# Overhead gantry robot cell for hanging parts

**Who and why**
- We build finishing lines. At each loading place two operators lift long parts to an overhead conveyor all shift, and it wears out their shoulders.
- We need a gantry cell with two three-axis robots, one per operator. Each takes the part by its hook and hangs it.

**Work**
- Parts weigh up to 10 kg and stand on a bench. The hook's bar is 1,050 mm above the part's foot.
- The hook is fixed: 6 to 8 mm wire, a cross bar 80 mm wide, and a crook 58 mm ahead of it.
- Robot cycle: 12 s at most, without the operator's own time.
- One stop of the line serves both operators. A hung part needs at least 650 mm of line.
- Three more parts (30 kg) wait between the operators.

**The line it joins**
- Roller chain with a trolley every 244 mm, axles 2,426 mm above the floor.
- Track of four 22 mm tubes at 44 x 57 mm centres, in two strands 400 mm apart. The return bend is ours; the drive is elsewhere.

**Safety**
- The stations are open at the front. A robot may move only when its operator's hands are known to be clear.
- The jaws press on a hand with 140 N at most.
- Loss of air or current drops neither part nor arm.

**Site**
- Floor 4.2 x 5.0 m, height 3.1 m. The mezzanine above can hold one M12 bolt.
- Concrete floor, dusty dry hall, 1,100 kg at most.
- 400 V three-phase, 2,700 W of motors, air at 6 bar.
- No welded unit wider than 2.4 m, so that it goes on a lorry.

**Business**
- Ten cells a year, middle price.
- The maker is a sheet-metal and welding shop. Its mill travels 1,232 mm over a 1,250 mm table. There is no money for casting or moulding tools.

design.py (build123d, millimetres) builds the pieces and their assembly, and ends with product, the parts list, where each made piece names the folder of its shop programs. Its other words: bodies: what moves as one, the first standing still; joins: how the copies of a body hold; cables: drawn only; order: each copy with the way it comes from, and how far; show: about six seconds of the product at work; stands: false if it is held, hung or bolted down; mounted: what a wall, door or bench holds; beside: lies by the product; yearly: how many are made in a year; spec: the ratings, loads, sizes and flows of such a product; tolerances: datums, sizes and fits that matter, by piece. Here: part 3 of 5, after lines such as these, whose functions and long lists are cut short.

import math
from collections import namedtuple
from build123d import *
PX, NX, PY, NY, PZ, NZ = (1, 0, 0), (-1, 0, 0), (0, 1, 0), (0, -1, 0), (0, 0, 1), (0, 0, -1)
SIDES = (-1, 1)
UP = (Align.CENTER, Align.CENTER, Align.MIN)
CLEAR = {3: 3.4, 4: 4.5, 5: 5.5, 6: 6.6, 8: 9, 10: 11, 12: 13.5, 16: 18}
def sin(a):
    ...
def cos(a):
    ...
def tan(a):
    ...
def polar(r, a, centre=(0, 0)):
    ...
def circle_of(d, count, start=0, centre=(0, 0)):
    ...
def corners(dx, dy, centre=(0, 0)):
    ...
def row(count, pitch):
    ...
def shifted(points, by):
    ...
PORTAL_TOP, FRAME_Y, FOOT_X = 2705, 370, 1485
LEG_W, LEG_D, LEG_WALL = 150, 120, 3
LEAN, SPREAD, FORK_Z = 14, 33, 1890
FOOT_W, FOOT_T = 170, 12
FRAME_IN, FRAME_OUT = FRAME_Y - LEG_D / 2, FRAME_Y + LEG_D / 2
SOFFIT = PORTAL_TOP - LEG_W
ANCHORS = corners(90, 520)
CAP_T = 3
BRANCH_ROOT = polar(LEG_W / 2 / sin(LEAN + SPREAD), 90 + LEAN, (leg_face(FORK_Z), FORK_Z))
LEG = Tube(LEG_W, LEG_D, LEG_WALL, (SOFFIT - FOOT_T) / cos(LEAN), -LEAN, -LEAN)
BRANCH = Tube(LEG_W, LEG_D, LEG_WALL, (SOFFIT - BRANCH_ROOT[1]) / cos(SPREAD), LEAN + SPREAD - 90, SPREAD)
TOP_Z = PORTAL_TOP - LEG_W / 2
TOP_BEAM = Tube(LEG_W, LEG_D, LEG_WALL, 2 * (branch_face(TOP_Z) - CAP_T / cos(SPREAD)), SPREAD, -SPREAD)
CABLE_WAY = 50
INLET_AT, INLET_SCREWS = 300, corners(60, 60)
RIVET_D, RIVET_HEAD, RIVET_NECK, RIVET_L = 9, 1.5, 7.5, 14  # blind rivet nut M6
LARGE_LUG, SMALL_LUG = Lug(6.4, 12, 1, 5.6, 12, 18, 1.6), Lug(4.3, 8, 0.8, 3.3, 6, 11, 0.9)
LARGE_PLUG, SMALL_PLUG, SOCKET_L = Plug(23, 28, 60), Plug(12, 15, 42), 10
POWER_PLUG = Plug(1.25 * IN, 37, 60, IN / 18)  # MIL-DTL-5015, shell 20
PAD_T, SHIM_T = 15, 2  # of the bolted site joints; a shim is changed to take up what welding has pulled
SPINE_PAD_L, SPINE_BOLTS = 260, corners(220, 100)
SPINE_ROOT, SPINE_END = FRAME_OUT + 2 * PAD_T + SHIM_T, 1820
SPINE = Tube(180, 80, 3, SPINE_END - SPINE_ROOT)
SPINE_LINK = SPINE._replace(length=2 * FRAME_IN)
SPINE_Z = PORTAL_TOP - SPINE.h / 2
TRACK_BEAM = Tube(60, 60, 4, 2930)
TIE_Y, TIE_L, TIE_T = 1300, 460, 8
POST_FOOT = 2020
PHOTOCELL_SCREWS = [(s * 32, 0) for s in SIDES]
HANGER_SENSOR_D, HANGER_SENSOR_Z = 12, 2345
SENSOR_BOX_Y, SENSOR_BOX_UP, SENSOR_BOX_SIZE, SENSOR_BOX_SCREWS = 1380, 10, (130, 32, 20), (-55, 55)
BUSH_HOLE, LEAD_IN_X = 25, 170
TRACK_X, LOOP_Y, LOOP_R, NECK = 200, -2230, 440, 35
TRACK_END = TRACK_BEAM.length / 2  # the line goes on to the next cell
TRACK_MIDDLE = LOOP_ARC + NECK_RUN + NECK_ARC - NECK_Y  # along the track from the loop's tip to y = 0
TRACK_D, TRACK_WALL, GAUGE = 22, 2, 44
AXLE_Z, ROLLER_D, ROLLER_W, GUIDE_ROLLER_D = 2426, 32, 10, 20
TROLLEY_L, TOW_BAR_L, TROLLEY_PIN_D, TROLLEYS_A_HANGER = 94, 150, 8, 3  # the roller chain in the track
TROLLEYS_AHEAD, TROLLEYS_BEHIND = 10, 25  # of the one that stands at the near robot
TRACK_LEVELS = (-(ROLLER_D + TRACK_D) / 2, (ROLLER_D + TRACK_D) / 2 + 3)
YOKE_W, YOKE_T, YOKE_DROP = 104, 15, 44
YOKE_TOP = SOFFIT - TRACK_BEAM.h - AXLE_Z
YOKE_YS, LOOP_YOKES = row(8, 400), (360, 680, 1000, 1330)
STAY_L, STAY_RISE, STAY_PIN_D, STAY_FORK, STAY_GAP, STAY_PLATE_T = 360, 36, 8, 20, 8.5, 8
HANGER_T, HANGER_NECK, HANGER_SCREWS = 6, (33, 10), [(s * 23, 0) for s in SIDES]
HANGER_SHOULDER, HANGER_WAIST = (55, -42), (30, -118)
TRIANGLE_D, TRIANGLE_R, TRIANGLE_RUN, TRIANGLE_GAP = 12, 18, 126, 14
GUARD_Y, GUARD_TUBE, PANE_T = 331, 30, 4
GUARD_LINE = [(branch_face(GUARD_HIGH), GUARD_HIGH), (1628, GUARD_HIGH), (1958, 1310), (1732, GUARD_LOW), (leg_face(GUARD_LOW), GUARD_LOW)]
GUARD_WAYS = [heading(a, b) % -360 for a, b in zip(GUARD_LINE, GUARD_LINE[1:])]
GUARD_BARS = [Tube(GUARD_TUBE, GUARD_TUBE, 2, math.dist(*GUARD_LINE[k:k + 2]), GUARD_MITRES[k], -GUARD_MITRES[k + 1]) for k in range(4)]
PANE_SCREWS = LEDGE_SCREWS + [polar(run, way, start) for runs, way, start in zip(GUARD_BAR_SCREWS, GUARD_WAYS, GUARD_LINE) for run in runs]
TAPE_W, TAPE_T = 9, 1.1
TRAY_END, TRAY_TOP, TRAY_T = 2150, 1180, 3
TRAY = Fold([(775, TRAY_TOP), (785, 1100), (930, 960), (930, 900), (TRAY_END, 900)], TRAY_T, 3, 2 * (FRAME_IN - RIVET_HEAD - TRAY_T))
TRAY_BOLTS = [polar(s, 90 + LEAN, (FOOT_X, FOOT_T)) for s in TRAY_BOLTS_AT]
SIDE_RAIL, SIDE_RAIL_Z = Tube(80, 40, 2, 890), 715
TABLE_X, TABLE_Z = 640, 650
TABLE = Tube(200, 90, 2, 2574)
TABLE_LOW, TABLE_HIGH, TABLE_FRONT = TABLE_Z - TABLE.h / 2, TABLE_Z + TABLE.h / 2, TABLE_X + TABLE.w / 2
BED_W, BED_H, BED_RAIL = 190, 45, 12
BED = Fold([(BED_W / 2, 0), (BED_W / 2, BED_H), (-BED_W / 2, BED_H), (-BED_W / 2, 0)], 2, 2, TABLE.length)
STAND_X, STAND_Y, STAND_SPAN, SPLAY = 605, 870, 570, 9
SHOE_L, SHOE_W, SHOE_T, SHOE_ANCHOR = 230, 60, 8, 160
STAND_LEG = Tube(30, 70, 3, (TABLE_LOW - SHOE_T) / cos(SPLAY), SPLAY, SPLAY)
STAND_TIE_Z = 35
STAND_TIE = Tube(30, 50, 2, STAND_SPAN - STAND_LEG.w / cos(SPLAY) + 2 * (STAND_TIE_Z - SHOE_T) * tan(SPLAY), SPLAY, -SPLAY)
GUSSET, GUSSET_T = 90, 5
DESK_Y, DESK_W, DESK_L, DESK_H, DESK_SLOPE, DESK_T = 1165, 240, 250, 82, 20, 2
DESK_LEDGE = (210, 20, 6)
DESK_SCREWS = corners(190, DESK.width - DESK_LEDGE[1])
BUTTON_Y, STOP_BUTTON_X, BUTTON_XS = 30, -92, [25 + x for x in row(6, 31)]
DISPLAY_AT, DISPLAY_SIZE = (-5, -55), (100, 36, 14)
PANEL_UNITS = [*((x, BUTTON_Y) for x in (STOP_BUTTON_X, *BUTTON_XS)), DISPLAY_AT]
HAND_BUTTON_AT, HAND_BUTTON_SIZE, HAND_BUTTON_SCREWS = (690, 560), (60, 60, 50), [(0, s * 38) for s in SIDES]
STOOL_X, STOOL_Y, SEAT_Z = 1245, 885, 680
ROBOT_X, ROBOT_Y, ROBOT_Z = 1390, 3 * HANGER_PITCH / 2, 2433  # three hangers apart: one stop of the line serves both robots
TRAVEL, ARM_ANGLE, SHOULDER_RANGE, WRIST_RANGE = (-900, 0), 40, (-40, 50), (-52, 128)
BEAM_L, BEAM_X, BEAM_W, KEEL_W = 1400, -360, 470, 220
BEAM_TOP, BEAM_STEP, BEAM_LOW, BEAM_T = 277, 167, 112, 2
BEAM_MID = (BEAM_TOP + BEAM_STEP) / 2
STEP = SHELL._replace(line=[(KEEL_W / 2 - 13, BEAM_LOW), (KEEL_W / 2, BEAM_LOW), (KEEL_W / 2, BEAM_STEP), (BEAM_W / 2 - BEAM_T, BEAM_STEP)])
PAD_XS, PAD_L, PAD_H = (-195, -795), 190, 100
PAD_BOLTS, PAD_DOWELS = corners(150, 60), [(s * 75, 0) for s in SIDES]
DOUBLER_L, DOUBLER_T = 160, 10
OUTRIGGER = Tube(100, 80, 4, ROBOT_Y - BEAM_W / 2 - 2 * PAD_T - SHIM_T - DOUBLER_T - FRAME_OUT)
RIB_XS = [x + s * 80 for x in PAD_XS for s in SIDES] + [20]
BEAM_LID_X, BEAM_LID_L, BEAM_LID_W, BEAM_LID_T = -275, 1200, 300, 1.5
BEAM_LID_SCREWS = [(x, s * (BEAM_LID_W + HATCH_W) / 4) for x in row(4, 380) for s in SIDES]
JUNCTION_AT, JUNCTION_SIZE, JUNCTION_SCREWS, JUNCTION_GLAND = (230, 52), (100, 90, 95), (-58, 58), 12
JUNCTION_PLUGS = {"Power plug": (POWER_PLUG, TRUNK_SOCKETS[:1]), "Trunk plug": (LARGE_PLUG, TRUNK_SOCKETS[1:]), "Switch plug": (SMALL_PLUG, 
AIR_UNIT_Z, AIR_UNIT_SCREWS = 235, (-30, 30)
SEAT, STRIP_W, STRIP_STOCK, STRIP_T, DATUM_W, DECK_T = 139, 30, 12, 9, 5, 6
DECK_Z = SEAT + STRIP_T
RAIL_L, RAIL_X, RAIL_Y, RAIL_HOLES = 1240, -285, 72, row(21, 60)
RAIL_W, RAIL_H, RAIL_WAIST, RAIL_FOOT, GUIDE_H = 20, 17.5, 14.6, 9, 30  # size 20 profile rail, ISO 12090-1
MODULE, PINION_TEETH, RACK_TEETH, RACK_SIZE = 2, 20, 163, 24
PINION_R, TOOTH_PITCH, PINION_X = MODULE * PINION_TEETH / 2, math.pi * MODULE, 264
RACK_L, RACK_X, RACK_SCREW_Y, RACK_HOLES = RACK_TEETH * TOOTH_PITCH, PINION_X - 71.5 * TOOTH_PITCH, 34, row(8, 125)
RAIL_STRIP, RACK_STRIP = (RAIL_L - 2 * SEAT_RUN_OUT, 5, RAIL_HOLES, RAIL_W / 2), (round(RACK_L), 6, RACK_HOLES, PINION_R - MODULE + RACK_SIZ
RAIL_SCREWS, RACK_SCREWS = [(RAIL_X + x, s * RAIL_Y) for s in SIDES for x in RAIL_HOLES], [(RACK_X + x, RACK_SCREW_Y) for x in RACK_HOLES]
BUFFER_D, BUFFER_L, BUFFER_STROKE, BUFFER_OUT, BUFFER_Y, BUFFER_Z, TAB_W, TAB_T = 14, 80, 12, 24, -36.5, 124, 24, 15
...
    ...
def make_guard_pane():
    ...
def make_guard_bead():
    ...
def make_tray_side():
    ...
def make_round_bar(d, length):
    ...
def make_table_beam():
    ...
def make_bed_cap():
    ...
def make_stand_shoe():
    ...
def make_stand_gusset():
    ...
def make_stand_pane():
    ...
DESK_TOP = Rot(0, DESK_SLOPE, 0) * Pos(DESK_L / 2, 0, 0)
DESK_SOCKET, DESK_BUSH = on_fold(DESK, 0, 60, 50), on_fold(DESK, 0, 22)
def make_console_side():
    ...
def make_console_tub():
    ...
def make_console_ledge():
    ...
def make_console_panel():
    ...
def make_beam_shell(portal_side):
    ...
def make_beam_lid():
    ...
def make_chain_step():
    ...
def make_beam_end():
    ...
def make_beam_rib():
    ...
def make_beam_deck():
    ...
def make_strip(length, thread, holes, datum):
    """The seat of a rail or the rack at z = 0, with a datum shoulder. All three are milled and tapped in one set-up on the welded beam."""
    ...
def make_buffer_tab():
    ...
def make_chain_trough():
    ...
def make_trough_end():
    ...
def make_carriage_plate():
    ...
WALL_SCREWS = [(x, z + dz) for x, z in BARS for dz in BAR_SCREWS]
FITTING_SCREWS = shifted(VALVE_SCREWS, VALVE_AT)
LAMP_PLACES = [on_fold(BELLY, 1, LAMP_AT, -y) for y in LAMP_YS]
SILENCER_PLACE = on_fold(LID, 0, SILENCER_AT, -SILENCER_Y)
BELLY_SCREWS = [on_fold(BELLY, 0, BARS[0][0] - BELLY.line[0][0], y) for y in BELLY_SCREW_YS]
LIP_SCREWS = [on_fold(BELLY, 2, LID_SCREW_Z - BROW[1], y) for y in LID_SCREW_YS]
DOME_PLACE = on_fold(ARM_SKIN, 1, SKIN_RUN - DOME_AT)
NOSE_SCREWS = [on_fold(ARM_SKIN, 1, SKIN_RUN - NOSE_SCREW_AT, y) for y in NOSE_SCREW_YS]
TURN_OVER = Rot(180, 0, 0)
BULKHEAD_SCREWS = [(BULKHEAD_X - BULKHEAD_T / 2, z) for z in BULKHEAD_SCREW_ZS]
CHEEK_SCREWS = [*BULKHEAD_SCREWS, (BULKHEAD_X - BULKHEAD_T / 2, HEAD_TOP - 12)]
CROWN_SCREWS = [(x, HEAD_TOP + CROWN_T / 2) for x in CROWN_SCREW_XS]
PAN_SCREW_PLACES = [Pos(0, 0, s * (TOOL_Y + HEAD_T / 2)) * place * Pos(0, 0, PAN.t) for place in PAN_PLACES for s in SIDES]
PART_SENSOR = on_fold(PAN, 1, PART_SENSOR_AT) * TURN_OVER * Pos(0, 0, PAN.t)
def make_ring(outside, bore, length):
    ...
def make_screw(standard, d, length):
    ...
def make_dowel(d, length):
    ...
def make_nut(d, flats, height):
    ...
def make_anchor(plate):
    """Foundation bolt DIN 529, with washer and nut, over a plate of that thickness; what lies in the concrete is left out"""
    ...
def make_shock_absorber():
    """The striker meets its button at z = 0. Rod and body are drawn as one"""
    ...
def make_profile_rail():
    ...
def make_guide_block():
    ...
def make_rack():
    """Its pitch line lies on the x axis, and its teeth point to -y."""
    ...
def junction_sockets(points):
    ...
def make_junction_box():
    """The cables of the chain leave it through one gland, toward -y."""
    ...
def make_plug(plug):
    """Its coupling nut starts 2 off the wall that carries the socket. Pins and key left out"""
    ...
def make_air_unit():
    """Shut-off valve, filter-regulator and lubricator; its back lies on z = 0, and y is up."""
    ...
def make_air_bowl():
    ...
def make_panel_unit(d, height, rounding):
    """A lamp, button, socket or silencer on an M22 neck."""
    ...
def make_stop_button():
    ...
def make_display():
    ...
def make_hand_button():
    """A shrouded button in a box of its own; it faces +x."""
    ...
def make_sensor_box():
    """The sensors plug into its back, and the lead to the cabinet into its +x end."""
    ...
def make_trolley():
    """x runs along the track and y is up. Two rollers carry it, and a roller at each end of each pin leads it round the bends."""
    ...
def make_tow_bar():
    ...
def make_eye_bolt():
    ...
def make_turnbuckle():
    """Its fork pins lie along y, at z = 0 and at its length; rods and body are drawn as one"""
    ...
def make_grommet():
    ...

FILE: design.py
def make_rail_plug():
    with BuildPart() as plug:
        disc(TRACK_D, 0, 3)
        fillet(plug.edges().sort_by(Axis.Z)[-1], 2)
        disc(TRACK_D - 2 * TRACK_WALL + 0.8, -12, 0)
    return plug.part


def make_rubber_bush(hole, length, bore=0):
    """A cable bush, or without a bore a plug"""
    with BuildPart() as bush:
        disc(hole + 3, 0, 1.5)
        disc(hole + 0.6, -length, 0)
        if bore:
            Hole(bore / 2)
    return bush.part


def make_cable_ring():
    with BuildPart() as ring:
        Torus(CABLE_WAY / 2 - 3, 3)
    return ring.part


def make_cable_clip():
    with BuildPart() as clip:
        Box(16, 22, 8, align=UP)
        brick((-8, 8), (-9, 9), (1.5, 6.5), Mode.SUBTRACT)
    return clip.part


def make_rivet_nut():
    """Drawn without the bulge that setting raises behind the wall"""
    with BuildPart() as nut:
        disc(13, 0, RIVET_HEAD)
        disc(RIVET_D, -RIVET_L, 0)
        Hole(3)
        disc(7.2, -RIVET_NECK, RIVET_HEAD, Mode.SUBTRACT)
    return nut.part


def make_lug(lug):
    """Its wire leaves along +x."""
    with BuildPart() as terminal:
        disc(lug.ring, 0, lug.t)
        brick((0, lug.neck + 1), (-0.4 * lug.barrel, 0.4 * lug.barrel), (0, lug.t))
        Hole(lug.hole / 2)
        with BuildSketch(Plane.YZ.offset(lug.neck)):
            with Locations((0, lug.barrel / 2 + 0.1)):
                Circle(lug.barrel / 2)
                Circle(lug.barrel / 2 - lug.t, mode=Mode.SUBTRACT)
        extrude(amount=lug.end - lug.neck)
    return terminal.part


def make_square_nut():
    """DIN 557 M6; the motor's frame keeps it from turning."""
    with BuildPart() as nut:
        Box(10, 10, 5.2, align=UP)
        Hole(3)
    return nut.part


def make_stand_tape():
    with BuildPart() as tape:
        Box(TAPE_W, TAPE_T, 540, align=UP)
    return tape.part


def make_photocell():
    with BuildPart() as cell:
        Box(90, 40, 8, align=UP)
        Box(50, 40, 24, align=UP)
        drill(CLEAR[3], level(PHOTOCELL_SCREWS, 8), 8)
        drill(14, [at(25, 0, 15, PX)], 1)  # lens
    return cell.part


def make_base_connector():
    with BuildPart() as connector:
        with BuildSketch():
            RectangleRounded(76, 76, 8)
            pierce(CLEAR[3], INLET_SCREWS)
        extrude(amount=5)
        disc(56, 5, 32)
        disc(CABLE_WAY - 2, -14, 0)
        disc(48, 14, 32, Mode.SUBTRACT)
        brick((21, 25), (-2, 2), (14, 32))  # key
    return connector.part


def make_chain_link(foot=0):
    """Its eye lies at the origin and its pins at x = LINK_PITCH. An end link has only one of the two, and a tapped foot toward +y or -y."""
    half, high, cheek, pin = LINK_W / 2, LINK_H / 2, 3, 8
    eye, pins = (8, half - cheek), (LINK_PITCH - 8, half - 2 * cheek - 0.2)
    with BuildPart() as link:
        brick((15, LINK_PITCH - 15), (-high - LINK_FOOT * (foot < 0), high + LINK_FOOT * (foot > 0)), (-half, half))
        for x, z in {-1: [eye], 0: [eye, pins], 1: [pins]}[foot]:
            with BuildSketch(Plane.XY.offset(z), Plane.XY.offset(-z - cheek)):
                with Locations((x, 0)):
                    SlotCenterToCenter(16, LINK_H)
            extrude(amount=cheek)
        if foot >= 0:
            with Locations((LINK_PITCH, 0)):
                Cylinder(pin / 2, LINK_W)
        if foot <= 0:
            Hole(pin / 2 + 0.1)
        brick((0, 2 * LINK_PITCH), (cheek - high, high - cheek), (2 * cheek + 0.2 - half, half - 2 * cheek - 0.2), Mode.SUBTRACT)
        if foot:
            drill(4, across([(LINK_PITCH / 2, z) for z in CHAIN_SCREW_YS], foot * (high + LINK_FOOT), (0, foot, 0)), high)
    return link.part


def make_stool_base():
    with BuildPart() as base:
        disc(70, 40, 100)
        disc(50, 100, SEAT_Z - 70)
        with Locations((0, 0, 65)):
            with PolarLocations(150, 5, 20):
                Box(280, 40, 30)
        with PolarLocations(272, 5, 20):
            Cylinder(17, 52, align=UP)
        with BuildSketch(Plane.XY.offset(SEAT_Z - 75)):
            RectangleRounded(400, 410, 90)
        extrude(amount=25)
        brick((150, 262), (-35, 35), (SEAT_Z - 75, SEAT_Z - 55))
        brick((240, 262), (-35, 35), (SEAT_Z - 75, SEAT_Z + 160))
        with BuildSketch(Plane(at(220, 0, SEAT_Z + 140, PX))):
            RectangleRounded(370, 290, 85)
        extrude(amount=25)
        with Locations(at(262, 0, SEAT_Z + 130, PX)):  # knob that sets the back's height
            Cylinder(22, 24, align=UP)
    return base.part


def make_stool_ring():
    with BuildPart() as ring:
        Torus(195, 10)
        with PolarLocations(110, 3):
            Box(170, 14, 8)
        Cylinder(35, 40)
        Hole(25)
    return ring.part


def make_cushion(w, h, t):
    with BuildPart() as cushion:
        with BuildSketch():
            RectangleRounded(w, h, 88)
        extrude(amount=t)
        fillet(cushion.edges().group_by(Axis.Z)[-1], 0.6 * t)
    return cushion.part

# ================================================================ where the copies lie
def chain_ways(travel):
    """The heading of each free link: a drooping run, the bend at its tightest, and the run back to the housing."""
    def ways(droop, start):
        return [min(360 + CHAIN_SAG, 180 + droop + max(0, (LINK_BEND - 2) * (k - start))) for k in range(LINKS)]

    droop, start = 15, LINKS / 2
    for _ in range(200):
        short = CHAIN_MOVING[0] + travel - CHAIN_FIXED[0] - LINK_PITCH * sum(map(cos, ways(droop, start)))
        low = CHAIN_MOVING[1] - CHAIN_FIXED[1] - LINK_PITCH * sum(map(sin, ways(droop, start)))
        droop, start = droop - low / 25, start - short / (4 * LINK_PITCH)
    return ways(droop, start)


CHAIN_WAYS, CHAIN_PINS = chain_ways(0), [CHAIN_FIXED]
for link_way in CHAIN_WAYS:
    CHAIN_PINS.append(polar(LINK_PITCH, link_way, CHAIN_PINS[-1]))


def link_place(pin, way):
    return at(pin[0], CHAIN_Y, pin[1], NY) * Rot(0, 0, way)


def track_chain():
    """Trolleys and tow bars in turn, from the far end of the aisle strand backward: how far along the track each lies, and its place."""
    run, members = TRACK_MIDDLE - ROBOT_Y + TROLLEYS_AHEAD * (TROLLEY_L + TOW_BAR_L) + TROLLEY_L / 2, []
    for chord in (TROLLEY_L, TOW_BAR_L) * (TROLLEYS_AHEAD + 1 + TROLLEYS_BEHIND):
        front = on_track(run).position
        for _ in range(4):
            run -= chord - (front - on_track(run).position).length
        back = on_track(run).position
        members.append((run + chord / 2, at(*((front + back) / 2), along=tuple(front - back)) * at(to=NY)))
    return members[:-1]


def behind(places, t):
    """The places of nuts behind a panel of that thickness."""
    return [place * Pos(0, 0, -t) * TURN_OVER for place in places]


def earthing(name, places, lug):
    """Lug, spring washer and a screw that holds nothing else, on a spot that is scraped bare."""
    return {f"{name} earth {part}": [place * Pos(0, 0, z) for place in places] for part, z in (("lug", 0), ("washer", lug.t), ("screw", lug.t + lug.washer))}


SIDE_VIEW, ABOUT = at(to=NY), Rot(0, 0, 180)
ENDS = (Pos(), ABOUT)
LEGS = [strut((FOOT_X, FOOT_T), 90 + LEAN, s * FRAME_Y) for s in SIDES]
TOP_BEAMS = [strut((-TOP_BEAM.length / 2, TOP_Z), 0, s * FRAME_Y) for s in SIDES]
PADS = [at(ROBOT_X + x, s * (FRAME_OUT + DOUBLER_T + OUTRIGGER.length), ROBOT_Z + BEAM_MID, (0, s, 0)) for s in SIDES for x in PAD_XS]
STRAIGHT_YOKES = [s * (TRACK_MIDDLE + y) for s in SIDES for y in YOKE_YS]
YOKES = [*STRAIGHT_YOKES, *(s * run for s in SIDES for run in LOOP_YOKES), 0]
TRACK_CHAIN = track_chain()
TROLLEY_RUNS, TROLLEYS = zip(*TRACK_CHAIN[::2])
HANGERS = TROLLEYS[TROLLEYS_AHEAD % TROLLEYS_A_HANGER::TROLLEYS_A_HANGER]
STAYS = [Pos(0, STAY_Y) * end * strut(STAY_FOOT, 180 - STAY_RISE) for end in ENDS]
SPINES = [end * at(0, -SPINE_ROOT, SPINE_Z, NY) for end in ENDS]
SPINE_PADS = [end * at(0, -FRAME_OUT, TOP_Z, NY) for end in ENDS]
POSTS = [Pos(0, s * ROBOT_Y, POST_FOOT) for s in SIDES]
GUARD_FACES = [at(0, s * GUARD_Y + GUARD_TUBE / 2, 0, NY) for s in SIDES]
STAND_FEET = [(s * STAND_Y + k * STAND_SPAN / 2, k) for s in SIDES for k in SIDES]
STAND_LEGS = [Pos(STAND_X, y, SHOE_T) * Rot(0, 0, 90 * k) * strut((0, 0), 90 - SPLAY) for y, k in STAND_FEET]
DESKS = [Pos(TABLE_FRONT, s * DESK_Y, TABLE_HIGH - 4) for s in SIDES]
PANELS = [desk * DESK_TOP * Pos(0, 0, DESK_T) for desk in DESKS]
STOP_BUTTONS = [panel * Pos(STOP_BUTTON_X, BUTTON_Y) for panel in PANELS]
BUTTONS = [panel * Pos(x, BUTTON_Y) for panel in PANELS for x in BUTTON_XS]
DESK_SOCKETS = [desk * SIDE_VIEW * DESK_SOCKET for desk in DESKS]
HAND_BUTTONS = level([(HAND_BUTTON_AT[0], s * HAND_BUTTON_AT[1]) for s in SIDES], TABLE_LOW, NZ)
STOOLS = [Pos(STOOL_X, s * STOOL_Y) for s in SIDES]


def track_rails():
    return [Pos(0, LOOP_Y, AXLE_Z + z) * Rot(0, turn, 0) for turn in (180, 0) for z in TRACK_LEVELS]


CELL = {
    "Foot plate": [end * Pos(FOOT_X, 0) for end in ENDS],
    "Near front leg": LEGS[:1],
    "Far front leg": LEGS[1:],
    "Rear leg": [ABOUT * leg for leg in LEGS[::-1]],
    "Branch": [end * strut(BRANCH_ROOT, 90 - SPREAD, s * k * FRAME_Y) for end, k in zip(ENDS, (1, -1)) for s in SIDES],
    "Near top beam": TOP_BEAMS[:1],
    "Far top beam": TOP_BEAMS[1:],
    "Top beam cap": [end * strut((TOP_BEAM.length / 2, TOP_Z), -SPREAD, s * k * FRAME_Y) * Pos(-CAP_T * tan(SPREAD), 0) for end, k in zip(ENDS, (1, -1)) for s in SIDES],
    "Spine": SPINES,
    "Spine pad": SPINE_PADS,
    "Spine shim": [pad * Pos(0, 0, PAD_T) for pad in SPINE_PADS],
    "Spine flange": [pad * Pos(0, 0, PAD_T + SHIM_T) for pad in SPINE_PADS],
    "Spine bolt": [pad * Pos(x, y, 2 * PAD_T + SHIM_T) for pad in SPINE_PADS for x, y in SPINE_BOLTS],
    "Spine link": [at(0, FRAME_IN, SPINE_Z, NY)],
    "Spine cap": [end * at(0, -SPINE_END, SPINE_Z, NY) for end in ENDS],
    "Track beam": [at(s * TRACK_X, TRACK_END, SOFFIT - TRACK_BEAM.h / 2, NY) for s in SIDES],
    "Track beam cap": [at(k * TRACK_X, s * TRACK_END, SOFFIT - TRACK_BEAM.h / 2, (0, s, 0)) for k in SIDES for s in SIDES],
    "Cross tie": [end * at(0, -TIE_Y, SOFFIT, NY) for end in ENDS],
    "Post": POSTS,
    "Post cap": [Pos(0, s * ROBOT_Y, POST_FOOT - CAP_T) for s in SIDES],
    "Photocell": level([(0, s * ROBOT_Y) for s in SIDES], POST_FOOT - CAP_T, NZ),
    "Photocell screw": level([(x, s * ROBOT_Y) for s in SIDES for x, _ in PHOTOCELL_SCREWS], POST_FOOT - CAP_T - 8, NZ),
    "Hanger sensor": [post * HANGER_SENSOR * Pos(0, 0, -25) for post in POSTS],
    "Hanger sensor nut": [post * HANGER_SENSOR for post in POSTS],
    "Sensor box": [spine * SENSOR_BOX for spine in SPINES],
    "Sensor box screw": [spine * SENSOR_BOX * Pos(x, 0, SENSOR_BOX_SIZE[2]) for spine in SPINES for x in SENSOR_BOX_SCREWS],
    "Portal bush": [beam * lead_in(s) for beam, s in zip(TOP_BEAMS, SIDES)],
    "Draw hole plug": [place for beam, spine, s in zip(TOP_BEAMS, SPINES, SIDES) for place in (*(beam * hole for hole in draw_holes(s)), spine * SPINE_DRAW_HOLE)],
    "Portal cable ring": [beam * way * Pos(0, 0, -LEG_WALL / 2) for beam, s in zip(TOP_BEAMS, SIDES) for way in top_beam_ways(s)],
    "Outrigger doubler": [at(ROBOT_X + x, s * (FRAME_OUT + DOUBLER_T / 2) + DOUBLER_T / 2, TOP_Z, NY) for s in SIDES for x in PAD_XS],
    "Outrigger": [pad * Pos(0, 0, -OUTRIGGER.length) for pad in PADS],
    "Outrigger flange": PADS,
    "Pad shim": [pad * Pos(0, 0, PAD_T) for pad in PADS],
    "Beam pad": [pad * Pos(0, 0, PAD_T + SHIM_T) for pad in PADS],
    "Pad bolt": [pad * at(x, y, 0, NZ) for pad in PADS for x, y in PAD_BOLTS],
    "Pad dowel": [pad * Pos(x, y) for pad in PADS for x, y in PAD_DOWELS],
    "Near beam shell": [at(ROBOT_X + BEAM_X, -ROBOT_Y, ROBOT_Z, PX)],
    "Far beam shell": [at(ROBOT_X + BEAM_X, ROBOT_Y, ROBOT_Z, PX)],
    "Base connector": [leg * INLET for leg in LEGS],
    "Connector screw": [leg * INLET * Pos(x, y, 5) for leg in LEGS for x, y in INLET_SCREWS],
    "Rivet nut": [place for leg, s in zip(LEGS, SIDES) for place in (leg * EARTH_POINT, *across(TRAY_BOLTS, s * FRAME_IN, (0, -s, 0)))],
    **earthing("Portal", [leg * EARTH_POINT * at(z=RIVET_HEAD, along=NY) for leg in LEGS], LARGE_LUG),
    "Portal anchor": [end * Pos(FOOT_X + x, y, FOOT_T) for end in ENDS for x, y in ANCHORS],
    "Table anchor": [Pos(STAND_X + SHOE_ANCHOR, y, SHOE_T) for y, _ in STAND_FEET],
    "Inner track rail": track_rails(),
    "Outer track rail": track_rails(),
    "Yoke": [on_track(s) * at(-YOKE_T / 2, to=PX) for s in YOKES],
    "Yoke bolt": [on_track(s) * Pos(0, 0, YOKE_TOP + TRACK_BEAM.wall) for s in STRAIGHT_YOKES],
    "Rail plug": across([(k * (TRACK_X + s * GAUGE / 2), AXLE_Z + z) for s in SIDES for k in SIDES for z in TRACK_LEVELS], TRACK_END, PY),
    "Hanger plate": [place * Pos(0, 0, -HANGER_T / 2) for place in HANGERS],
    "Hanger triangle": [place * Pos(0, HANGER_WAIST[1] - TRIANGLE_D / 2) for place in HANGERS],
    "Hanger screw": [place * Pos(x, y, HANGER_T / 2) for place in HANGERS for x, y in HANGER_SCREWS],
    "Trolley": TROLLEYS,
    "Tow bar": [place for _, place in TRACK_CHAIN[1::2]],
    "Stay eye": [Pos(0, STAY_Y) * end * Pos(EYE_X, 0, EYE_SEAT) for end in ENDS],
    "Stay": STAYS,
    "Stay screw": [stay * at(0, -STAY_FORK / 2, z, NY) for stay in STAYS for z in (0, STAY_L)],
    "Stay plate": [at(0, STAY_Y + STAY_PLATE_T / 2, STAY_HEAD[1], NY)],
    **{name: [strut(GUARD_LINE[k], GUARD_WAYS[k], s * GUARD_Y) for s in SIDES] for k, name in enumerate(("Guard head", "Guard stile", "Guard knee", "Guard sill"))},
    "Guard ledge": GUARD_FACES,
    "Guard bead": GUARD_FACES,
    "Guard window": [face * Pos(0, 0, -PANE_T) for face in GUARD_FACES],
    "Pane washer": [face * place for face in GUARD_FACES for place in level(PANE_SCREWS, -PANE_T, NZ)],
    "Pane screw": [face * place for face in GUARD_FACES for place in level(PANE_SCREWS, -PANE_T - 1, NZ)],
    "Tray": [SIDE_VIEW],
    "Tray side": [at(0, s * (TRAY.width + TRAY_T) / 2 + TRAY_T / 2, 0, NY) for s in SIDES],
    "Tray bolt": [place for s in SIDES for place in across(TRAY_BOLTS, s * TRAY.width / 2, (0, -s, 0))],
    "Side rail": [strut((TRAY_END - SIDE_RAIL.length, SIDE_RAIL_Z), 0, SIDE_RAIL.h / 2 - FRAME_IN)],
    "Side rail cap": [strut((TRAY_END, SIDE_RAIL_Z), 0, SIDE_RAIL.h / 2 - FRAME_IN)],
    "Table beam": [at(TABLE_X, TABLE.length / 2, TABLE_Z, NY)],
    "Table cap": [at(TABLE_X, s * TABLE.length / 2, TABLE_Z, (0, s, 0)) for s in SIDES],
    "Table bed": [at(TABLE_X, 0, TABLE_HIGH, NY)],
    "Bed cap": [at(TABLE_X, s * (TABLE.length + CAP_T) / 2 + CAP_T / 2, TABLE_HIGH, NY) for s in SIDES],
    "Bed rail": across([(TABLE_X + s * (BED_W / 2 - BED_RAIL / 2), TABLE_HIGH + BED_H + BED_RAIL / 2) for s in SIDES], TABLE.length / 2, NY),
    "Stand shoe": [Pos(STAND_X, y) for y, _ in STAND_FEET],
    "Stand leg": STAND_LEGS,
    "Stand tie": [Pos(STAND_X, s * STAND_Y) * Rot(0, 0, 90) * strut((-STAND_TIE.length / 2, STAND_TIE_Z), 0) for s in SIDES],
    "Stand gusset": [at(STAND_X + STAND_LEG.h / 2, y + k * (TABLE_LOW - SHOE_T - GUSSET / 2) * tan(SPLAY) + GUSSET_T / 2, TABLE_LOW, NY) for y, k in STAND_FEET],
    "Stand tape": [leg * Pos(0, k * (STAND_LEG.h + TAPE_T) / 2, STAND_TIE_Z) for leg, (_, k) in zip(STAND_LEGS, STAND_FEET)],
    "Stand window": [at(STAND_X - STAND_LEG.h / 2 - TAPE_T - PANE_T, s * STAND_Y, 0, PX) for s in SIDES],
    "Console tub": [desk * SIDE_VIEW for desk in DESKS],
    "Console side": [desk * at(0, s * (DESK_W - DESK_T) / 2 + DESK_T / 2, 0, NY) for desk in DESKS for s in SIDES],
    "Console ledge": [desk * DESK_TOP * Pos(0, y, -DESK_LEDGE[2]) for desk in DESKS for _, y in DESK_SCREWS[:2]],
    "Console panel": [desk * DESK_TOP for desk in DESKS],
    "Console screw": [panel * Pos(x, y) for panel in PANELS for x, y in DESK_SCREWS],
    "Emergency stop button": STOP_BUTTONS,
    "Push button": BUTTONS,
    "Console display": [panel * Pos(*DISPLAY_AT) for panel in PANELS],
    "Button nut": behind([panel * Pos(x, y) for panel in PANELS for x, y in PANEL_UNITS], DESK_T),
    "Two-hand button": HAND_BUTTONS,
    "Two-hand screw": [station * Pos(x, y, 3) for station in HAND_BUTTONS for x, y in HAND_BUTTON_SCREWS],
    "Console bush": [desk * SIDE_VIEW * DESK_BUSH for desk in DESKS],
    "Console socket": DESK_SOCKETS,
    "Socket nut": behind(DESK_SOCKETS, DESK_T),
    "Stool": STOOLS,
    "Stool ring": [stool * Pos(0, 0, 175) for stool in STOOLS],
    "Stool cushion": [stool * Pos(0, 0, SEAT_Z - 50) for stool in STOOLS],
    "Stool back": [stool * at(220, 0, SEAT_Z + 145, NX) for stool in STOOLS],
}

AIR_UNIT = at(BEAM_X, -BEAM_W / 2, AIR_UNIT_Z, NY)
BUFFERS = [at(x, BUFFER_Y, BUFFER_Z, (s, 0, 0), (0, s, 0)) for x, s in zip(BUFFER_XS, SIDES)]
JUNCTION = Pos(*JUNCTION_AT, DECK_Z + DECK_T)
TROUGH_ZS = [z - LINK_H / 2 - LINK_FOOT - TROUGH.t for _, z in (CHAIN_FIXED, CHAIN_MOVING)]
ON_BEAM = {
    "Beam step": [at(BEAM_X, to=PX)],
    "Chain step": [at(BEAM_X, to=NX, along=NY)],
    "Beam end": [at(BEAM_X + s * (BEAM_L - CAP_T) / 2 - CAP_T / 2, to=PX) for s in SIDES],
    "Beam rib": [at(x - CAP_T / 2, to=PX) for x in RIB_XS],
    "Beam cable ring": [at(x, y, BEAM_MID, PX) for y, start in ((CHAIN_Y, BEAM_X), (0, SWITCH_XS[0])) for x in RIB_XS if x > start],
    "Air unit nut": behind([AIR_UNIT * Pos(x, 0) for x in AIR_UNIT_SCREWS], BEAM_T),
    "Beam deck": [Pos(BEAM_X, 0, DECK_Z)],
    "Rail strip": [at(RAIL_X, s * RAIL_Y, SEAT, NZ, (-s, 0, 0)) for s in SIDES],
    "Rack strip": [at(RACK_X, RACK_SCREW_Y, SEAT, NZ, NX)],
    "Buffer tab": [buffer * Pos(0, 0, BUFFER_OUT) for buffer in BUFFERS],
    "Travel buffer": BUFFERS,
    "Buffer nut": [buffer * Pos(0, 0, BUFFER_OUT + TAB_T) for buffer in BUFFERS],
    "Beam lid": [Pos(BEAM_LID_X, 0, BEAM_TOP)],
    "Beam lid screw": level(shifted(BEAM_LID_SCREWS, (BEAM_LID_X, 0)), BEAM_TOP + BEAM_LID_T),
    "Junction box": [JUNCTION],
    "Junction screw": [JUNCTION * Pos(x, 0, 3) for x in JUNCTION_SCREWS],
    **{name: [JUNCTION * socket for socket in junction_sockets(points)] for name, (_, points) in JUNCTION_PLUGS.items()},
    "Limit switch": level([(x, BUFFER_Y) for x in SWITCH_XS], SEAT - 3),
    "Switch nut": level([(x, BUFFER_Y) for x in SWITCH_XS], DECK_Z, NZ),
    "Profile rail": level([(RAIL_X, s * RAIL_Y) for s in SIDES], SEAT, NZ),
    "Rail screw": level(RAIL_SCREWS, SEAT - RAIL_FOOT, NZ),
    "Rack": [Pos(RACK_X, PINION_R, SEAT - RACK_SIZE)],
    "Rack screw": level(RACK_SCREWS, SEAT - RACK_SIZE + 7, NZ),
    "Upper trough": [at(TROUGH_X, CHAIN_Y, TROUGH_ZS[0], PX)],
    "Upper trough end": [at(TROUGH_X + TROUGH.width / 2, CHAIN_Y, TROUGH_ZS[0], PX)],
    "Grommet": [Pos(DROP_X, CHAIN_Y, BEAM_STEP)],
    "Fixed chain end": [link_place(polar(LINK_PITCH, 0, CHAIN_FIXED), 180)],
    "Upper chain screw": level([(CHAIN_SCREW_XS[0], CHAIN_Y + y) for y in CHAIN_SCREW_YS], TROUGH_ZS[0], NZ),
    "Air unit": [AIR_UNIT],
    "Air bowl": [AIR_UNIT * at(s * 21, -20, 20, NY) for s in SIDES],
    "Air unit screw": [AIR_UNIT * Pos(x, 0, 8) for x in AIR_UNIT_SCREWS],
}

GEARBOX = Pos(PINION_X, 0, GEARBOX_Z)
TRAVEL_MOTOR = GEARBOX * Pos(0, 0, -GEARBOX_L) * Rot(0, 0, -90)
SHOULDER_MOTOR = at(SHOULDER_MOTOR_X, WALL_Y, 0, PY, PZ)
SHOULDER_ROTOR = at(SHOULDER_MOTOR_X, WALL_Y, 0, PY)
CYCLO = at(0, WALL_Y, 0, PY)
PULLEY_SEAT = Pos(0, 0, WALL_T + 1)
LAMPS = [SIDE_VIEW * place for place in LAMP_PLACES]
SILENCERS = behind([SIDE_VIEW * SILENCER_PLACE], LID.t)
BOARD = at(BOARD_AT[0], -WALL_OUT - BOARD_LIFT, BOARD_AT[1], NY)
BEARING = at(0, -ARM_W / 2 - BEARING_AT, 0, NY)
STOPS = [at(0, WALL_Y, 0, NY) * Rot(0, 0, STOP_ANGLE + ARM_ANGLE + end + s * STOP_PAST) * Pos(STOP_R, s * STOP_PIN_D / 2) for end, s in zip(SHOULDER_RANGE, SIDES)]
ON_CARRIAGE = {
    "Guide block": level(BLOCKS, SEAT, NZ),
    "Carriage plate": [Pos(0, 0, PLATE_LOW)],
    "Block screw": level(BLOCK_SCREWS, PLATE_LOW + PLATE_SINK, NZ),
    "Datum pin": level(DATUM_PINS, PLATE_LOW),
    "Striker": [Pos(PLATE_X, BUFFER_Y, PLATE_TOP)],
    "Striker screw": level(STRIKER_SCREWS, PLATE_LOW + STRIKER_SINK, NZ),
    "Travel gearbox": [GEARBOX],
    "Gearbox screw": level(circle_of(GEARBOX_CIRCLE, 4, 45, (PINION_X, 0)), PLATE_TOP),
    "Travel motor": [TRAVEL_MOTOR],
    "Travel brake": [TRAVEL_MOTOR],
    "Travel encoder": [TRAVEL_MOTOR],
    "Travel motor screw": [TRAVEL_MOTOR * place for place in level(circle_of(TRAVEL_SERVO.circle, 4, 45), -8, NZ)],
    "Housing roof": [Pos(0, 0, ROOF_LOW)],
    "Roof bolt": level(ROOF_BOLTS, ROOF_LOW, NZ),
    "Roof dowel": level(ROOF_DOWELS, ROOF_LOW),
    "Drive wall": [at(0, WALL_OUT, 0, NY)],
    "Bearing wall": [at(0, -WALL_Y, 0, NY)],
    "Cross bar": across(BARS, 0, NY),
    "Wall screw": across(WALL_SCREWS, -WALL_OUT, NY),
    "Wall dowel": across(BARS, -WALL_OUT, PY),
    "Housing lid": [SIDE_VIEW],
    "Belly cover": [SIDE_VIEW],
    "Belly screw": [SIDE_VIEW * place for place in BELLY_SCREWS],
    "Lip screw": [SIDE_VIEW * place for place in LIP_SCREWS],
    "Lip nut": behind([SIDE_VIEW * place for place in LIP_SCREWS], COVER_T + LID.t),
    "Chain side cover": [at(0, -HOUSE_W / 2, 0, NY)],
    "Recess back": [at(0, COVER_T - HOUSE_W / 2, 0, NY)],
    "Chain panel": [at(0, -HOUSE_W / 2, 0, NY)],
    "Chain panel screw": across(CHAIN_PANEL_SCREWS, -HOUSE_W / 2 - COVER_T, NY),
    "Belt side cover": [at(0, HOUSE_W / 2 + COVER_T, 0, NY)],
    "Cover skirt": [at(0, s * (HOUSE_W - SKIRT.width) / 2, 0, NY) for s in SIDES],
    "Cover standoff": across(COVER_SCREWS + CHAIN_PANEL_SCREWS, -WALL_OUT, NY) + across([*COVER_SCREWS, BELT_COVER_SCREW], WALL_OUT, PY),
    "Cover screw": across(COVER_SCREWS, -HOUSE_W / 2 - COVER_T, NY) + across([*COVER_SCREWS, BELT_COVER_SCREW], HOUSE_W / 2 + COVER_T, PY),
    "Shoulder reducer": [CYCLO],
    "Reducer bolt": across(CYCLO_BOLTS, WALL_OUT, PY),
    "Shoulder motor": [SHOULDER_MOTOR],
    "Shoulder brake": [SHOULDER_MOTOR],
    "Shoulder encoder": [SHOULDER_MOTOR],
    "Shoulder motor screw": across(circle_of(SHOULDER_SERVO.circle, 4, 45, (SHOULDER_MOTOR_X, 0)), WALL_OUT, PY),
    "Shoulder motor nut": across(circle_of(SHOULDER_SERVO.circle, 4, 45, (SHOULDER_MOTOR_X, 0)), WALL_Y - 8, NY),
    "Shoulder belt": [CYCLO * PULLEY_SEAT * Pos(0, 0, PULLEY_HUB + 2 + SHOULDER_BELT.width / 2)],
    "Stop block": [stop * Pos(0, s * (STOP_PAD_T + STOP_BLOCK / 2)) for stop, s in zip(STOPS, SIDES)],
    "Shoulder buffer": [stop * Pos(0, s * STOP_PAD_T / 2) for stop, s in zip(STOPS, SIDES)],
    "Bearing housing": [at(0, -WALL_OUT, 0, NY)],
    "Bearing housing screw": across(CARTRIDGE_SCREWS, -WALL_OUT - 5, NY),
    "Bearing outer ring": [BEARING],
    "Red lamp": LAMPS[:1],
    "Green lamp": LAMPS[1:],
    "Lamp nut": behind(LAMPS, COVER_T),
    "Silencer": SILENCERS,
    "Silencer nut": behind(SILENCERS, LID.t),
    "Jaw valve": across([VALVE_AT], -WALL_OUT, NY),
    "Fitting screw": across(FITTING_SCREWS, -WALL_OUT - VALVE_SIZE[2], NY),
    **earthing("Housing", [at(WALL_EARTH[0], -WALL_OUT, WALL_EARTH[1], NY, NX)], SMALL_LUG),
    "Distribution board": [BOARD],
    "Board standoff": [BOARD * Pos(x, y, -BOARD_LIFT) for x, y in BOARD_HOLES],
    "Board screw": [BOARD * Pos(x, y, BOARD_T) for x, y in BOARD_HOLES],
    "Lower trough": [at(TROUGH_X, CHAIN_Y, TROUGH_ZS[1], PX)],
    "Lower trough end": [at(TROUGH_X + TROUGH.width / 2, CHAIN_Y, TROUGH_ZS[1], PX)],
    "Moving chain end": [link_place(CHAIN_MOVING, 0)],
    "Lower chain screw": level([(CHAIN_SCREW_XS[1], CHAIN_Y + y) for y in CHAIN_SCREW_YS], TROUGH_ZS[1], NZ),
}

ARM = Rot(0, -ARM_ANGLE, 0)
WRIST = ARM * Pos(-ARM_L, 0, 0)
HEAD = Pos(WRIST.position)
UNDERSIDE = SIDE_VIEW * TURN_OVER
DOME = ARM * UNDERSIDE * DOME_PLACE
WAVE = WRIST * at(0, WRIST_SEAT, 0, PY)
BELT_FACE = WRIST_SEAT - CARRIER_T
WRIST_MOTOR = WRIST * at(WRIST_MOTOR_X, BELT_FACE + CARRIER_WEB, 0, NY)
WRIST_PULLEY = WRIST * at(0, WRIST_SEAT - WAVE_TAIL, 0, NY)
WRIST_PINION = WRIST_PULLEY * Pos(WRIST_MOTOR_X, 0, PULLEY_NECK - PULLEY_HUB)


def within(frame, places):
    return [frame * place for place in places]


def set_screw(pulley, servo):
    return [pulley * at(0, servo.shaft / 2 + 6, PULLEY_HUB / 2, PY)]

ON_ARM = {
    "Arm drum": [ARM * at(to=PY)],
    "Arm near side": [ARM * at(0, -ARM_IN, 0, NY)],
    "Arm drive side": [ARM * at(0, ARM_W / 2, 0, NY)],
    "Arm top": [ARM * SIDE_VIEW],
    "Arm bottom": [ARM * UNDERSIDE],
    "Stop peg": within(ARM, across([STOP_PIN], -ARM_W / 2, PY)),
    "Shoulder reducer output": [ARM * CYCLO],
    "Drum bolt": within(ARM, across(CYCLO_OUTPUT_BOLTS, DRUM_SEAT - DRUM_FLOOR, NY)),
    "Stub shaft": [ARM * at(0, -ARM_W / 2, 0, NY)],
    "Stub screw": within(ARM, across(STUB_SCREWS, -ARM_W / 2 - 8, NY)),
    "Bearing inner ring": [BEARING],
    "Lock nut": [BEARING * Pos(0, 0, BEARING_W)],
    "Nose cover": [WRIST * SIDE_VIEW],
    "Nose screw": [ARM * skin * place * Pos(0, 0, NOSE_T) for skin in (SIDE_VIEW, UNDERSIDE) for place in NOSE_SCREWS],
    "Key hole plug": within(ARM, across(KEY_HOLES, ARM_W / 2, PY)),
    "Drum bush": [ARM * at(-DRUM_D / 2, DRUM_PORT_Y, 0, NX)],
    "Cable clip": within(WRIST, across([(x, CLIP_Z) for x in CLIP_XS], -ARM_IN, PY)),
    "Dome gasket": [DOME],
    "Dome": [DOME * Pos(0, 0, GASKET_FITTED)],
    "Dome rim": [DOME],
    "Rim screw": within(DOME, level(RIM_SCREWS, RIM_T)),
    "Arm vent": within(ARM, across([VENT_AT], -ARM_W / 2, NY)),
    "Wrist carrier": [WRIST * at(0, WRIST_SEAT, 0, NY)],
    "Pillar": within(WRIST, across(PILLARS, WRIST_SEAT, PY)),
    "Carrier screw": within(WRIST, across(PILLARS, BELT_FACE, NY)),
    "Pillar washer": within(WRIST, across(PILLARS, ARM_W / 2, PY)),
    "Pillar screw": within(WRIST, across(PILLARS, ARM_W / 2 + 2, PY)),
    "Wrist reducer": [WAVE],
    "Wrist reducer screw": within(WAVE, level(WAVE_BOLTS, WAVE_FLANGE)),
    "Wrist motor": [WRIST_MOTOR],
    "Wrist brake": [WRIST_MOTOR],
    "Wrist encoder": [WRIST_MOTOR],
    "Wrist motor screw": within(WRIST_MOTOR, level(circle_of(WRIST_SERVO.circle, 4, 45), -8, NZ)),
    "Nut bar": within(WRIST_MOTOR, level([(0, y) for y in row(2, WRIST_SERVO.circle * cos(45))], CARRIER_WEB)),
    **earthing("Arm", [WRIST * at(CARRIER_EARTH[0], WRIST_SEAT, CARRIER_EARTH[1], PY, PZ)], SMALL_LUG),
    "Wrist belt": [WRIST_PULLEY * Pos(0, 0, PULLEY_NECK + 2 + WRIST_BELT.width / 2)],
    "Seal holder": [WRIST * at(0, ARM_W / 2, 0, PY)],
    "Wrist seal": [WRIST * at(0, ARM_W / 2 + HOLDER_T - SEAL_W, 0, PY)],
    "Holder screw": within(WRIST, across(HOLDER_SCREWS, ARM_W / 2 + HOLDER_T, PY)),
    "Wrist stop pin": [WRIST * at(HOLDER_CIRCLE / 2, ARM_W / 2, 0, PY)],
}

RAM = HEAD * at(BULKHEAD_X, 0, RAM_Z, NX)
HEAD_OUT = TOOL_Y + HEAD_T
ON_HEAD = {name: within(HEAD, places) for name, places in {
    "Wrist reducer output": [at(0, WRIST_SEAT, 0, PY)],
    "Spool": [at(0, SPOOL_Y, 0, PY)],
    "Spool screw": across(WAVE_OUTPUT_BOLTS, SPOOL_Y + SPOOL_FLOOR, PY),
    "Cable liner": [at(0, SPOOL_Y, 0, PY)],
    "Tool flange": [at(0, TOOL_Y, 0, PY)],
    "Flange screw": across(SPOOL_SCREWS, TOOL_Y - 5.5, PY),
    "Tool pin": across([TOOL_PIN], TOOL_Y - 12, PY),
    "Centring ring": [at(0, TOOL_Y, 0, PY)],
    "Head cheek": [at(0, HEAD_OUT, 0, NY)],
    "Tool screw": across(TOOL_SCREWS, HEAD_OUT, PY),
    "Head side": [at(0, -TOOL_Y, 0, NY)],
    "Head crown": [Pos(0, 0, HEAD_TOP)],
    "Crown screw": level([(x, -TOOL_Y - HEAD_T / 2) for x in CROWN_SCREW_XS], HEAD_TOP + CROWN_T),
    "Crown edge screw": across(CROWN_SCREWS, HEAD_OUT, PY),
    "Head pan": [SIDE_VIEW],
    "Pan screw": within(SIDE_VIEW, PAN_SCREW_PLACES),
    "Part sensor": [SIDE_VIEW * PART_SENSOR],
    "Sensor nut": behind([SIDE_VIEW * PART_SENSOR], PAN.t),
    "Head bulkhead": [at(JAW_ROOT, 0, RAM_Z, PX)],
    "Side screw": across(BULKHEAD_SCREWS, -HEAD_OUT, NY),
    "Cheek screw": across(CHEEK_SCREWS, HEAD_OUT, PY),
    "Air cylinder": [at(BULKHEAD_X, 0, RAM_Z, NX)],
    "Cylinder screw": [at(BULKHEAD_X + RAM_L, y, z, PX) for y, z in corners(RAM_PITCH, RAM_PITCH, (0, RAM_Z))],
    "Fixed jaw": [at(0, (s * RAM_PITCH + FIXED_JAW_T) / 2, 0, NY) for s in SIDES],
    "Jaw guard": [at(0, (s * (RAM_PITCH - FIXED_JAW_T - JAW_GUARD_T) + JAW_GUARD_T) / 2, 0, NY) for s in SIDES],
    "Jaw guard screw": [place for s in SIDES for place in across(JAW_GUARD_SCREWS, s * (RAM_PITCH + FIXED_JAW_T) / 2, (0, s, 0))],
    "Pivot pin": across([PIVOT], -30, PY),
    "Pivot set screw": level([(PIVOT[0], s * RAM_PITCH / 2) for s in SIDES], PIVOT[1] - PIVOT_D / 2 - 6, NZ),
    "Cheek bush": across([CHEEK_PORT], HEAD_OUT, PY),
    "Closing spring": [at(JAW_ROOT, 0, RAM_Z, NX)],
}.items()}

ROBOT_BODIES = {
    "frame": ON_BEAM,
    "carriage": ON_CARRIAGE,
    "pinion": {"Travel gearbox output": [GEARBOX], "Pinion": [GEARBOX], "Pinion washer": [GEARBOX * Pos(0, 0, GEARBOX_REACH)], "Pinion screw": [GEARBOX * Pos(0, 0, GEARBOX_REACH + 2)]},
    "travel rotor": {"Travel rotor": [TRAVEL_MOTOR], "Travel gearbox input": [TRAVEL_MOTOR]},
    "arm": ON_ARM,
    "shoulder input": {"Shoulder reducer input": [CYCLO], "Shoulder pulley": [CYCLO * PULLEY_SEAT], "Shoulder pulley set screw": set_screw(CYCLO * PULLEY_SEAT, SHOULDER_SERVO)},
    "shoulder rotor": {"Shoulder rotor": [SHOULDER_ROTOR], "Shoulder motor pulley": [SHOULDER_ROTOR * PULLEY_SEAT],
                       "Shoulder motor set screw": set_screw(SHOULDER_ROTOR * PULLEY_SEAT, SHOULDER_SERVO)},
    "head": ON_HEAD,
    "wrist input": {"Wrist reducer input": [WAVE], "Wrist pulley": [WRIST_PULLEY], "Wrist pulley screw": within(WRIST_PULLEY, level(WAVE_INPUT_BOLTS, PULLEY_WEB))},
    "wrist rotor": {"Wrist rotor": [WRIST_MOTOR], "Wrist motor pulley": [WRIST_PINION], "Wrist motor set screw": set_screw(WRIST_PINION, WRIST_SERVO)},
    "rod": {"Cylinder rod": [RAM], "Clevis": [RAM * Pos(0, 0, RAM_OUT)], "Clevis pin": within(HEAD, across([PUSH_PIN], -15, PY)),
            "Clevis set screw": [RAM * Pos(CLEVIS_LOCK, 0, RAM_OUT + CLEVIS_PIN + PUSH_PIN_D / 2 + 5)]},
    "jaw": {"Moving jaw": [HEAD * at(0, MOVING_JAW_T / 2, 0, NY)], "Pivot bush": within(HEAD, across([PIVOT], 0, PY))},
}
ROBOTS = [Pos(ROBOT_X, s * ROBOT_Y, ROBOT_Z) for s in SIDES]
CHAIN = {"Chain link": [link_place(pin, way) for pin, way in zip(CHAIN_PINS, CHAIN_WAYS)]}
PLACES = {**CELL, **{name: [robot * place for robot in ROBOTS for place in places] for body in (*ROBOT_BODIES.values(), CHAIN) for name, places in body.items()}}

# Medium thread lock holds the clevis in its rod, and every screw on the robots and the conveyor but the earth screws.
SCREWS = {name: size for size, names in {
    ("ISO4762", 3, 6): ["Board screw"],
    ("ISO4762", 3, 8): ["Connector screw"],
    ("ISO4762", 3, 12): ["Photocell screw"],
    ("ISO4762", 3, 20): ["Wrist pulley screw"],
    ("ISO4762", 4, 8): ["Housing earth screw", "Arm earth screw", "Two-hand screw", "Junction screw"],
    ("ISO4762", 4, 12): ["Spool screw"],
    ("ISO4762", 4, 16): ["Wrist reducer screw", "Air unit screw"],
    ("ISO4762", 4, 20): ["Crown edge screw"],
    ("ISO4762", 4, 25): ["Fitting screw", "Sensor box screw"],
    ("ISO4762", 5, 12): ["Bearing housing screw", "Pinion screw"],
    ("ISO4762", 5, 16): ["Rail screw", "Gearbox screw", "Travel motor screw"],
    ("ISO4762", 5, 20): ["Block screw", "Flange screw", "Wrist motor screw", "Jaw guard screw"],
    ("ISO4762", 6, 12): ["Hanger screw"],
    ("ISO4762", 6, 16): ["Stub screw"],
    ("ISO4762", 6, 25): ["Shoulder motor screw", "Rack screw", "Tool screw", "Side screw", "Cheek screw"],
    ("ISO4762", 6, 80): ["Cylinder screw"],
    ("ISO4762", 8, 20): ["Wall screw", "Reducer bolt", "Yoke bolt", "Stay screw", "Pillar screw"],
    ("ISO4762", 8, 25): ["Drum bolt", "Striker screw"],
    ("ISO4762", 8, 45): ["Carrier screw"],
    ("ISO4762", 10, 25): ["Roof bolt"],
    ("ISO4762", 12, 30): ["Pad bolt", "Spine bolt"],
    ("ISO7380", 3, 6): ["Nose screw"],
    ("ISO7380", 3, 16): ["Rim screw", "Holder screw"],
    ("ISO7380", 4, 6): ["Beam lid screw"],
    ("ISO7380", 4, 12): ["Upper chain screw", "Lower chain screw"],
    ("ISO7380", 4, 10): ["Pan screw", "Console screw", "Pane screw"],
    ("ISO7380", 4, 16): ["Crown screw"],
    ("ISO7380", 5, 8): ["Cover screw", "Chain panel screw", "Belly screw"],
    ("ISO7380", 5, 10): ["Lip screw"],
    ("ISO7380", 6, 20): ["Tray bolt", "Portal earth screw"],
    ("ISO4026", 4, 5): ["Clevis set screw"],
    ("ISO4026", 5, 6): ["Shoulder pulley set screw", "Shoulder motor set screw", "Wrist motor set screw", "Pivot set screw"],
}.items() for name in names}
DOWELS = {"Pad dowel": (10, 30), "Datum pin": (6, 24), "Roof dowel": (8, 20), "Wall dowel": (8, 20), "Wrist stop pin": (6, 24), "Tool pin": (6, 24), "Pivot pin": (PIVOT_D, 60), "Clevis pin": (PUSH_PIN_D, 30)}


def placed(name, piece=None):
    if piece is None:
        piece = make_screw(*SCREWS[name]) if name in SCREWS else make_dowel(*DOWELS[name])
    return [place * piece for place in PLACES[name]]


if __name__ == "__main__":
    assembly = Compound(children=[
        *placed("Foot plate", make_foot_plate()),  # Foot plate
        *placed("Near front leg", make_front_leg(1)),  # Near front leg
        *placed("Far front leg", make_front_leg(-1)),  # Far front leg
        *placed("Rear leg", make_tube(LEG)),  # Rear leg
        *placed("Branch", make_tube(BRANCH)),  # Branch
        *placed("Near top beam", make_top_beam(-1)),  # Near top beam
        *placed("Far top beam", make_top_beam(1)),  # Far top beam
        *placed("Top beam cap", make_cap(TOP_BEAM)),  # Top beam cap
        *placed("Spine", make_spine()),  # Spine
        *placed("Spine pad", make_spine_pad(PAD_T, 12)),  # Spine pad
        *placed("Spine shim", make_spine_pad(SHIM_T, CLEAR[12])),  # Spine shim
        *placed("Spine flange", make_spine_pad(PAD_T, CLEAR[12])),  # Spine flange
        *placed("Spine bolt"),  # Spine bolt
        *placed("Spine link", make_tube(SPINE_LINK)),  # Spine link
        *placed("Spine cap", make_cap(SPINE)),  # Spine cap
        *placed("Track beam", make_track_beam()),  # Track beam
        *placed("Track beam cap", make_cap(TRACK_BEAM)),  # Track beam cap
        *placed("Cross tie", make_cross_tie()),  # Cross tie
        *placed("Post", make_post()),  # Post
        *placed("Post cap", make_post_cap()),  # Post cap
        *placed("Photocell", make_photocell()),  # Photocell
        *placed("Photocell screw"),  # Photocell screw
        *placed("Hanger sensor", make_dowel(HANGER_SENSOR_D, 50)),  # Hanger sensor
        *placed("Hanger sensor nut", make_nut(12, 18, 6)),  # Hanger sensor nut
        *placed("Sensor box", make_sensor_box()),  # Sensor box
        *placed("Sensor box screw"),  # Sensor box screw
        *placed("Portal bush", make_rubber_bush(BUSH_HOLE, 5, 7)),  # Portal bush
        *placed("Draw hole plug", make_rubber_bush(CABLE_WAY, 5)),  # Draw hole plug
        *placed("Portal cable ring", make_cable_ring()),  # Portal cable ring
        *placed("Outrigger doubler", make_doubler()),  # Outrigger doubler
        *placed("Outrigger", make_tube(OUTRIGGER)),  # Outrigger
        *placed("Outrigger flange", make_pad(PAD_T, CLEAR[12])),  # Outrigger flange
        *placed("Pad shim", make_pad(SHIM_T, CLEAR[12], CLEAR[10])),  # Pad shim
        *placed("Beam pad", make_pad(PAD_T, 12)),  # Beam pad
        *placed("Pad bolt"),  # Pad bolt
        *placed("Pad dowel"),  # Pad dowel
        *placed("Near beam shell", make_beam_shell(1)),  # Near beam shell
        *placed("Far beam shell", make_beam_shell(-1)),  # Far beam shell
        *placed("Base connector", make_base_connector()),  # Base connector
        *placed("Connector screw"),  # Connector screw
        *placed("Rivet nut", make_rivet_nut()),  # Rivet nut
        *placed("Portal earth lug", make_lug(LARGE_LUG)),  # Portal earth lug
        *placed("Portal earth washer", make_ring(11.8, 6.1, LARGE_LUG.washer)),  # Portal earth washer
        *placed("Portal earth screw"),  # Portal earth screw
        *placed("Portal anchor", make_anchor(FOOT_T)),  # Portal anchor
        *placed("Table anchor", make_anchor(SHOE_T)),  # Table anchor
        *placed("Inner track rail", make_track_rail(-GAUGE / 2)),  # Inner track rail
        *placed("Outer track rail", make_track_rail(GAUGE / 2)),  # Outer track rail
        *placed("Yoke", make_yoke()),  # Yoke
        *placed("Yoke bolt"),  # Yoke bolt
        *placed("Rail plug", make_rail_plug()),  # Rail plug
        *placed("Hanger plate", make_hanger_plate()),  # Hanger plate
        *placed("Hanger triangle", make_hanger_triangle()),  # Hanger triangle
        *placed("Hanger screw"),  # Hanger screw
        *placed("Trolley", make_trolley()),  # Trolley
        *placed("Tow bar", make_tow_bar()),  # Tow bar
        *placed("Stay eye", make_eye_bolt()),  # Stay eye
        *placed("Stay", make_turnbuckle()),  # Stay
        *placed("Stay screw"),  # Stay screw
        *placed("Stay plate", make_stay_plate()),  # Stay plate
        *placed("Guard head", make_tube(GUARD_BARS[0])),  # Guard head
        *placed("Guard stile", make_guard_bar(1)),  # Guard stile
        *placed("Guard knee", make_tube(GUARD_BARS[2])),  # Guard knee
        *placed("Guard sill", make_guard_bar(3)),  # Guard sill
        *placed("Guard ledge", make_guard_ledge()),  # Guard ledge
        *placed("Guard bead", make_guard_bead()),  # Guard bead
        *placed("Guard window", make_guard_pane()),  # Guard window
        *placed("Pane washer", make_ring(12, 4.3, 1)),  # Pane washer
        *placed("Pane screw"),  # Pane screw
        *placed("Tray", make_folded(TRAY, dressed=True)),  # Tray
        *placed("Tray side", make_tray_side()),  # Tray side
        *placed("Tray bolt"),  # Tray bolt
        *placed("Side rail", make_tube(SIDE_RAIL)),  # Side rail
        *placed("Side rail cap", make_cap(SIDE_RAIL)),  # Side rail cap
        *placed("Table beam", make_table_beam()),  # Table beam
        *placed("Table cap", make_cap(TABLE)),  # Table cap
        *placed("Table bed", make_folded(BED)),  # Table bed
        *placed("Bed cap", make_bed_cap()),  # Bed cap
        *placed("Bed rail", make_round_bar(BED_RAIL, TABLE.length)),  # Bed rail
        *placed("Stand shoe", make_stand_shoe()),  # Stand shoe
        *placed("Stand leg", make_tube(STAND_LEG)),  # Stand leg
        *placed("Stand tie", make_tube(STAND_TIE)),  # Stand tie
        *placed("Stand gusset", make_stand_gusset()),  # Stand gusset
        *placed("Stand tape", make_stand_tape()),  # Stand tape
        *placed("Stand window", make_stand_pane()),  # Stand window
        *placed("Console tub", make_console_tub()),  # Console tub
        *placed("Console side", make_console_side()),  # Console side
        *placed("Console ledge", make_console_ledge()),  # Console ledge
        *placed("Console panel", make_console_panel()),  # Console panel
        *placed("Console screw"),  # Console screw
        *placed("Emergency stop button", make_stop_button()),  # Emergency stop button
        *placed("Push button", make_panel_unit(28, 14, 3)),  # Push button
        *placed("Console display", make_display()),  # Console display
        *placed("Two-hand button", make_hand_button()),  # Two-hand button
        *placed("Two-hand screw"),  # Two-hand screw
        *placed("Console bush", make_rubber_bush(BUSH_HOLE, 5, 7)),  # Console bush
        *placed("Button nut", make_nut(22, 26, 6)),  # Button nut
        *placed("Console socket", make_panel_unit(28, 20, 1)),  # Console socket
        *placed("Socket nut", make_nut(22, 26, 6)),  # Socket nut
        *placed("Stool", make_stool_base()),  # Stool
        *placed("Stool ring", make_stool_ring()),  # Stool ring
        *placed("Stool cushion", make_cushion(400, 410, 50)),  # Stool cushion
        *placed("Stool back", make_cushion(375, 285, 45)),  # Stool back
        *placed("Beam step", make_folded(STEP, dressed=True)),  # Beam step
        *placed("Chain step", make_chain_step()),  # Chain step
        *placed("Beam end", make_beam_end()),  # Beam end
        *placed("Beam rib", make_beam_rib()),  # Beam rib
        *placed("Beam cable ring", make_cable_ring()),  # Beam cable ring
        *placed("Air unit nut", make_nut(4, 9, 3.5)),  # Air unit nut
        *placed("Beam deck", make_beam_deck()),  # Beam deck
        *placed("Rail strip", make_strip(*RAIL_STRIP)),  # Rail strip
        *placed("Rack strip", make_strip(*RACK_STRIP)),  # Rack strip
        *placed("Buffer tab", make_buffer_tab()),  # Buffer tab
        *placed("Travel buffer", make_shock_absorber()),  # Travel buffer
        *placed("Buffer nut", make_nut(BUFFER_D, 17, 5)),  # Buffer nut
        *placed("Beam lid", make_beam_lid()),  # Beam lid
        *placed("Beam lid screw"),  # Beam lid screw
        *placed("Junction box", make_junction_box()),  # Junction box
        *placed("Junction screw"),  # Junction screw
        *placed("Power plug", make_plug(POWER_PLUG)),  # Power plug
        *placed("Trunk plug", make_plug(LARGE_PLUG)),  # Trunk plug
        *placed("Switch plug", make_plug(SMALL_PLUG)),  # Switch plug
        *placed("Limit switch", make_dowel(12, 50)),  # Limit switch
        *placed("Switch nut", make_nut(12, 18, 6)),  # Switch nut
        *placed("Profile rail", make_profile_rail()),  # Profile rail
        *placed("Rail screw"),  # Rail screw
        *placed("Rack", make_rack()),  # Rack
        *placed("Rack screw"),  # Rack screw
        *placed("Upper trough", make_chain_trough()),  # Upper trough
        *placed("Upper trough end", make_trough_end()),  # Upper trough end
        *placed("Grommet", make_grommet()),  # Grommet
        *placed("Fixed chain end", make_chain_link(foot=1)),  # Fixed chain end
        *placed("Upper chain screw"),  # Upper chain screw
        *placed("Air unit", make_air_unit()),  # Air unit
        *placed("Air bowl", make_air_bowl()),  # Air bowl
        *placed("Air unit screw"),  # Air unit screw
        *placed("Guide block", make_guide_block()),  # Guide block
        *placed("Carriage plate", make_carriage_plate()),  # Carriage plate
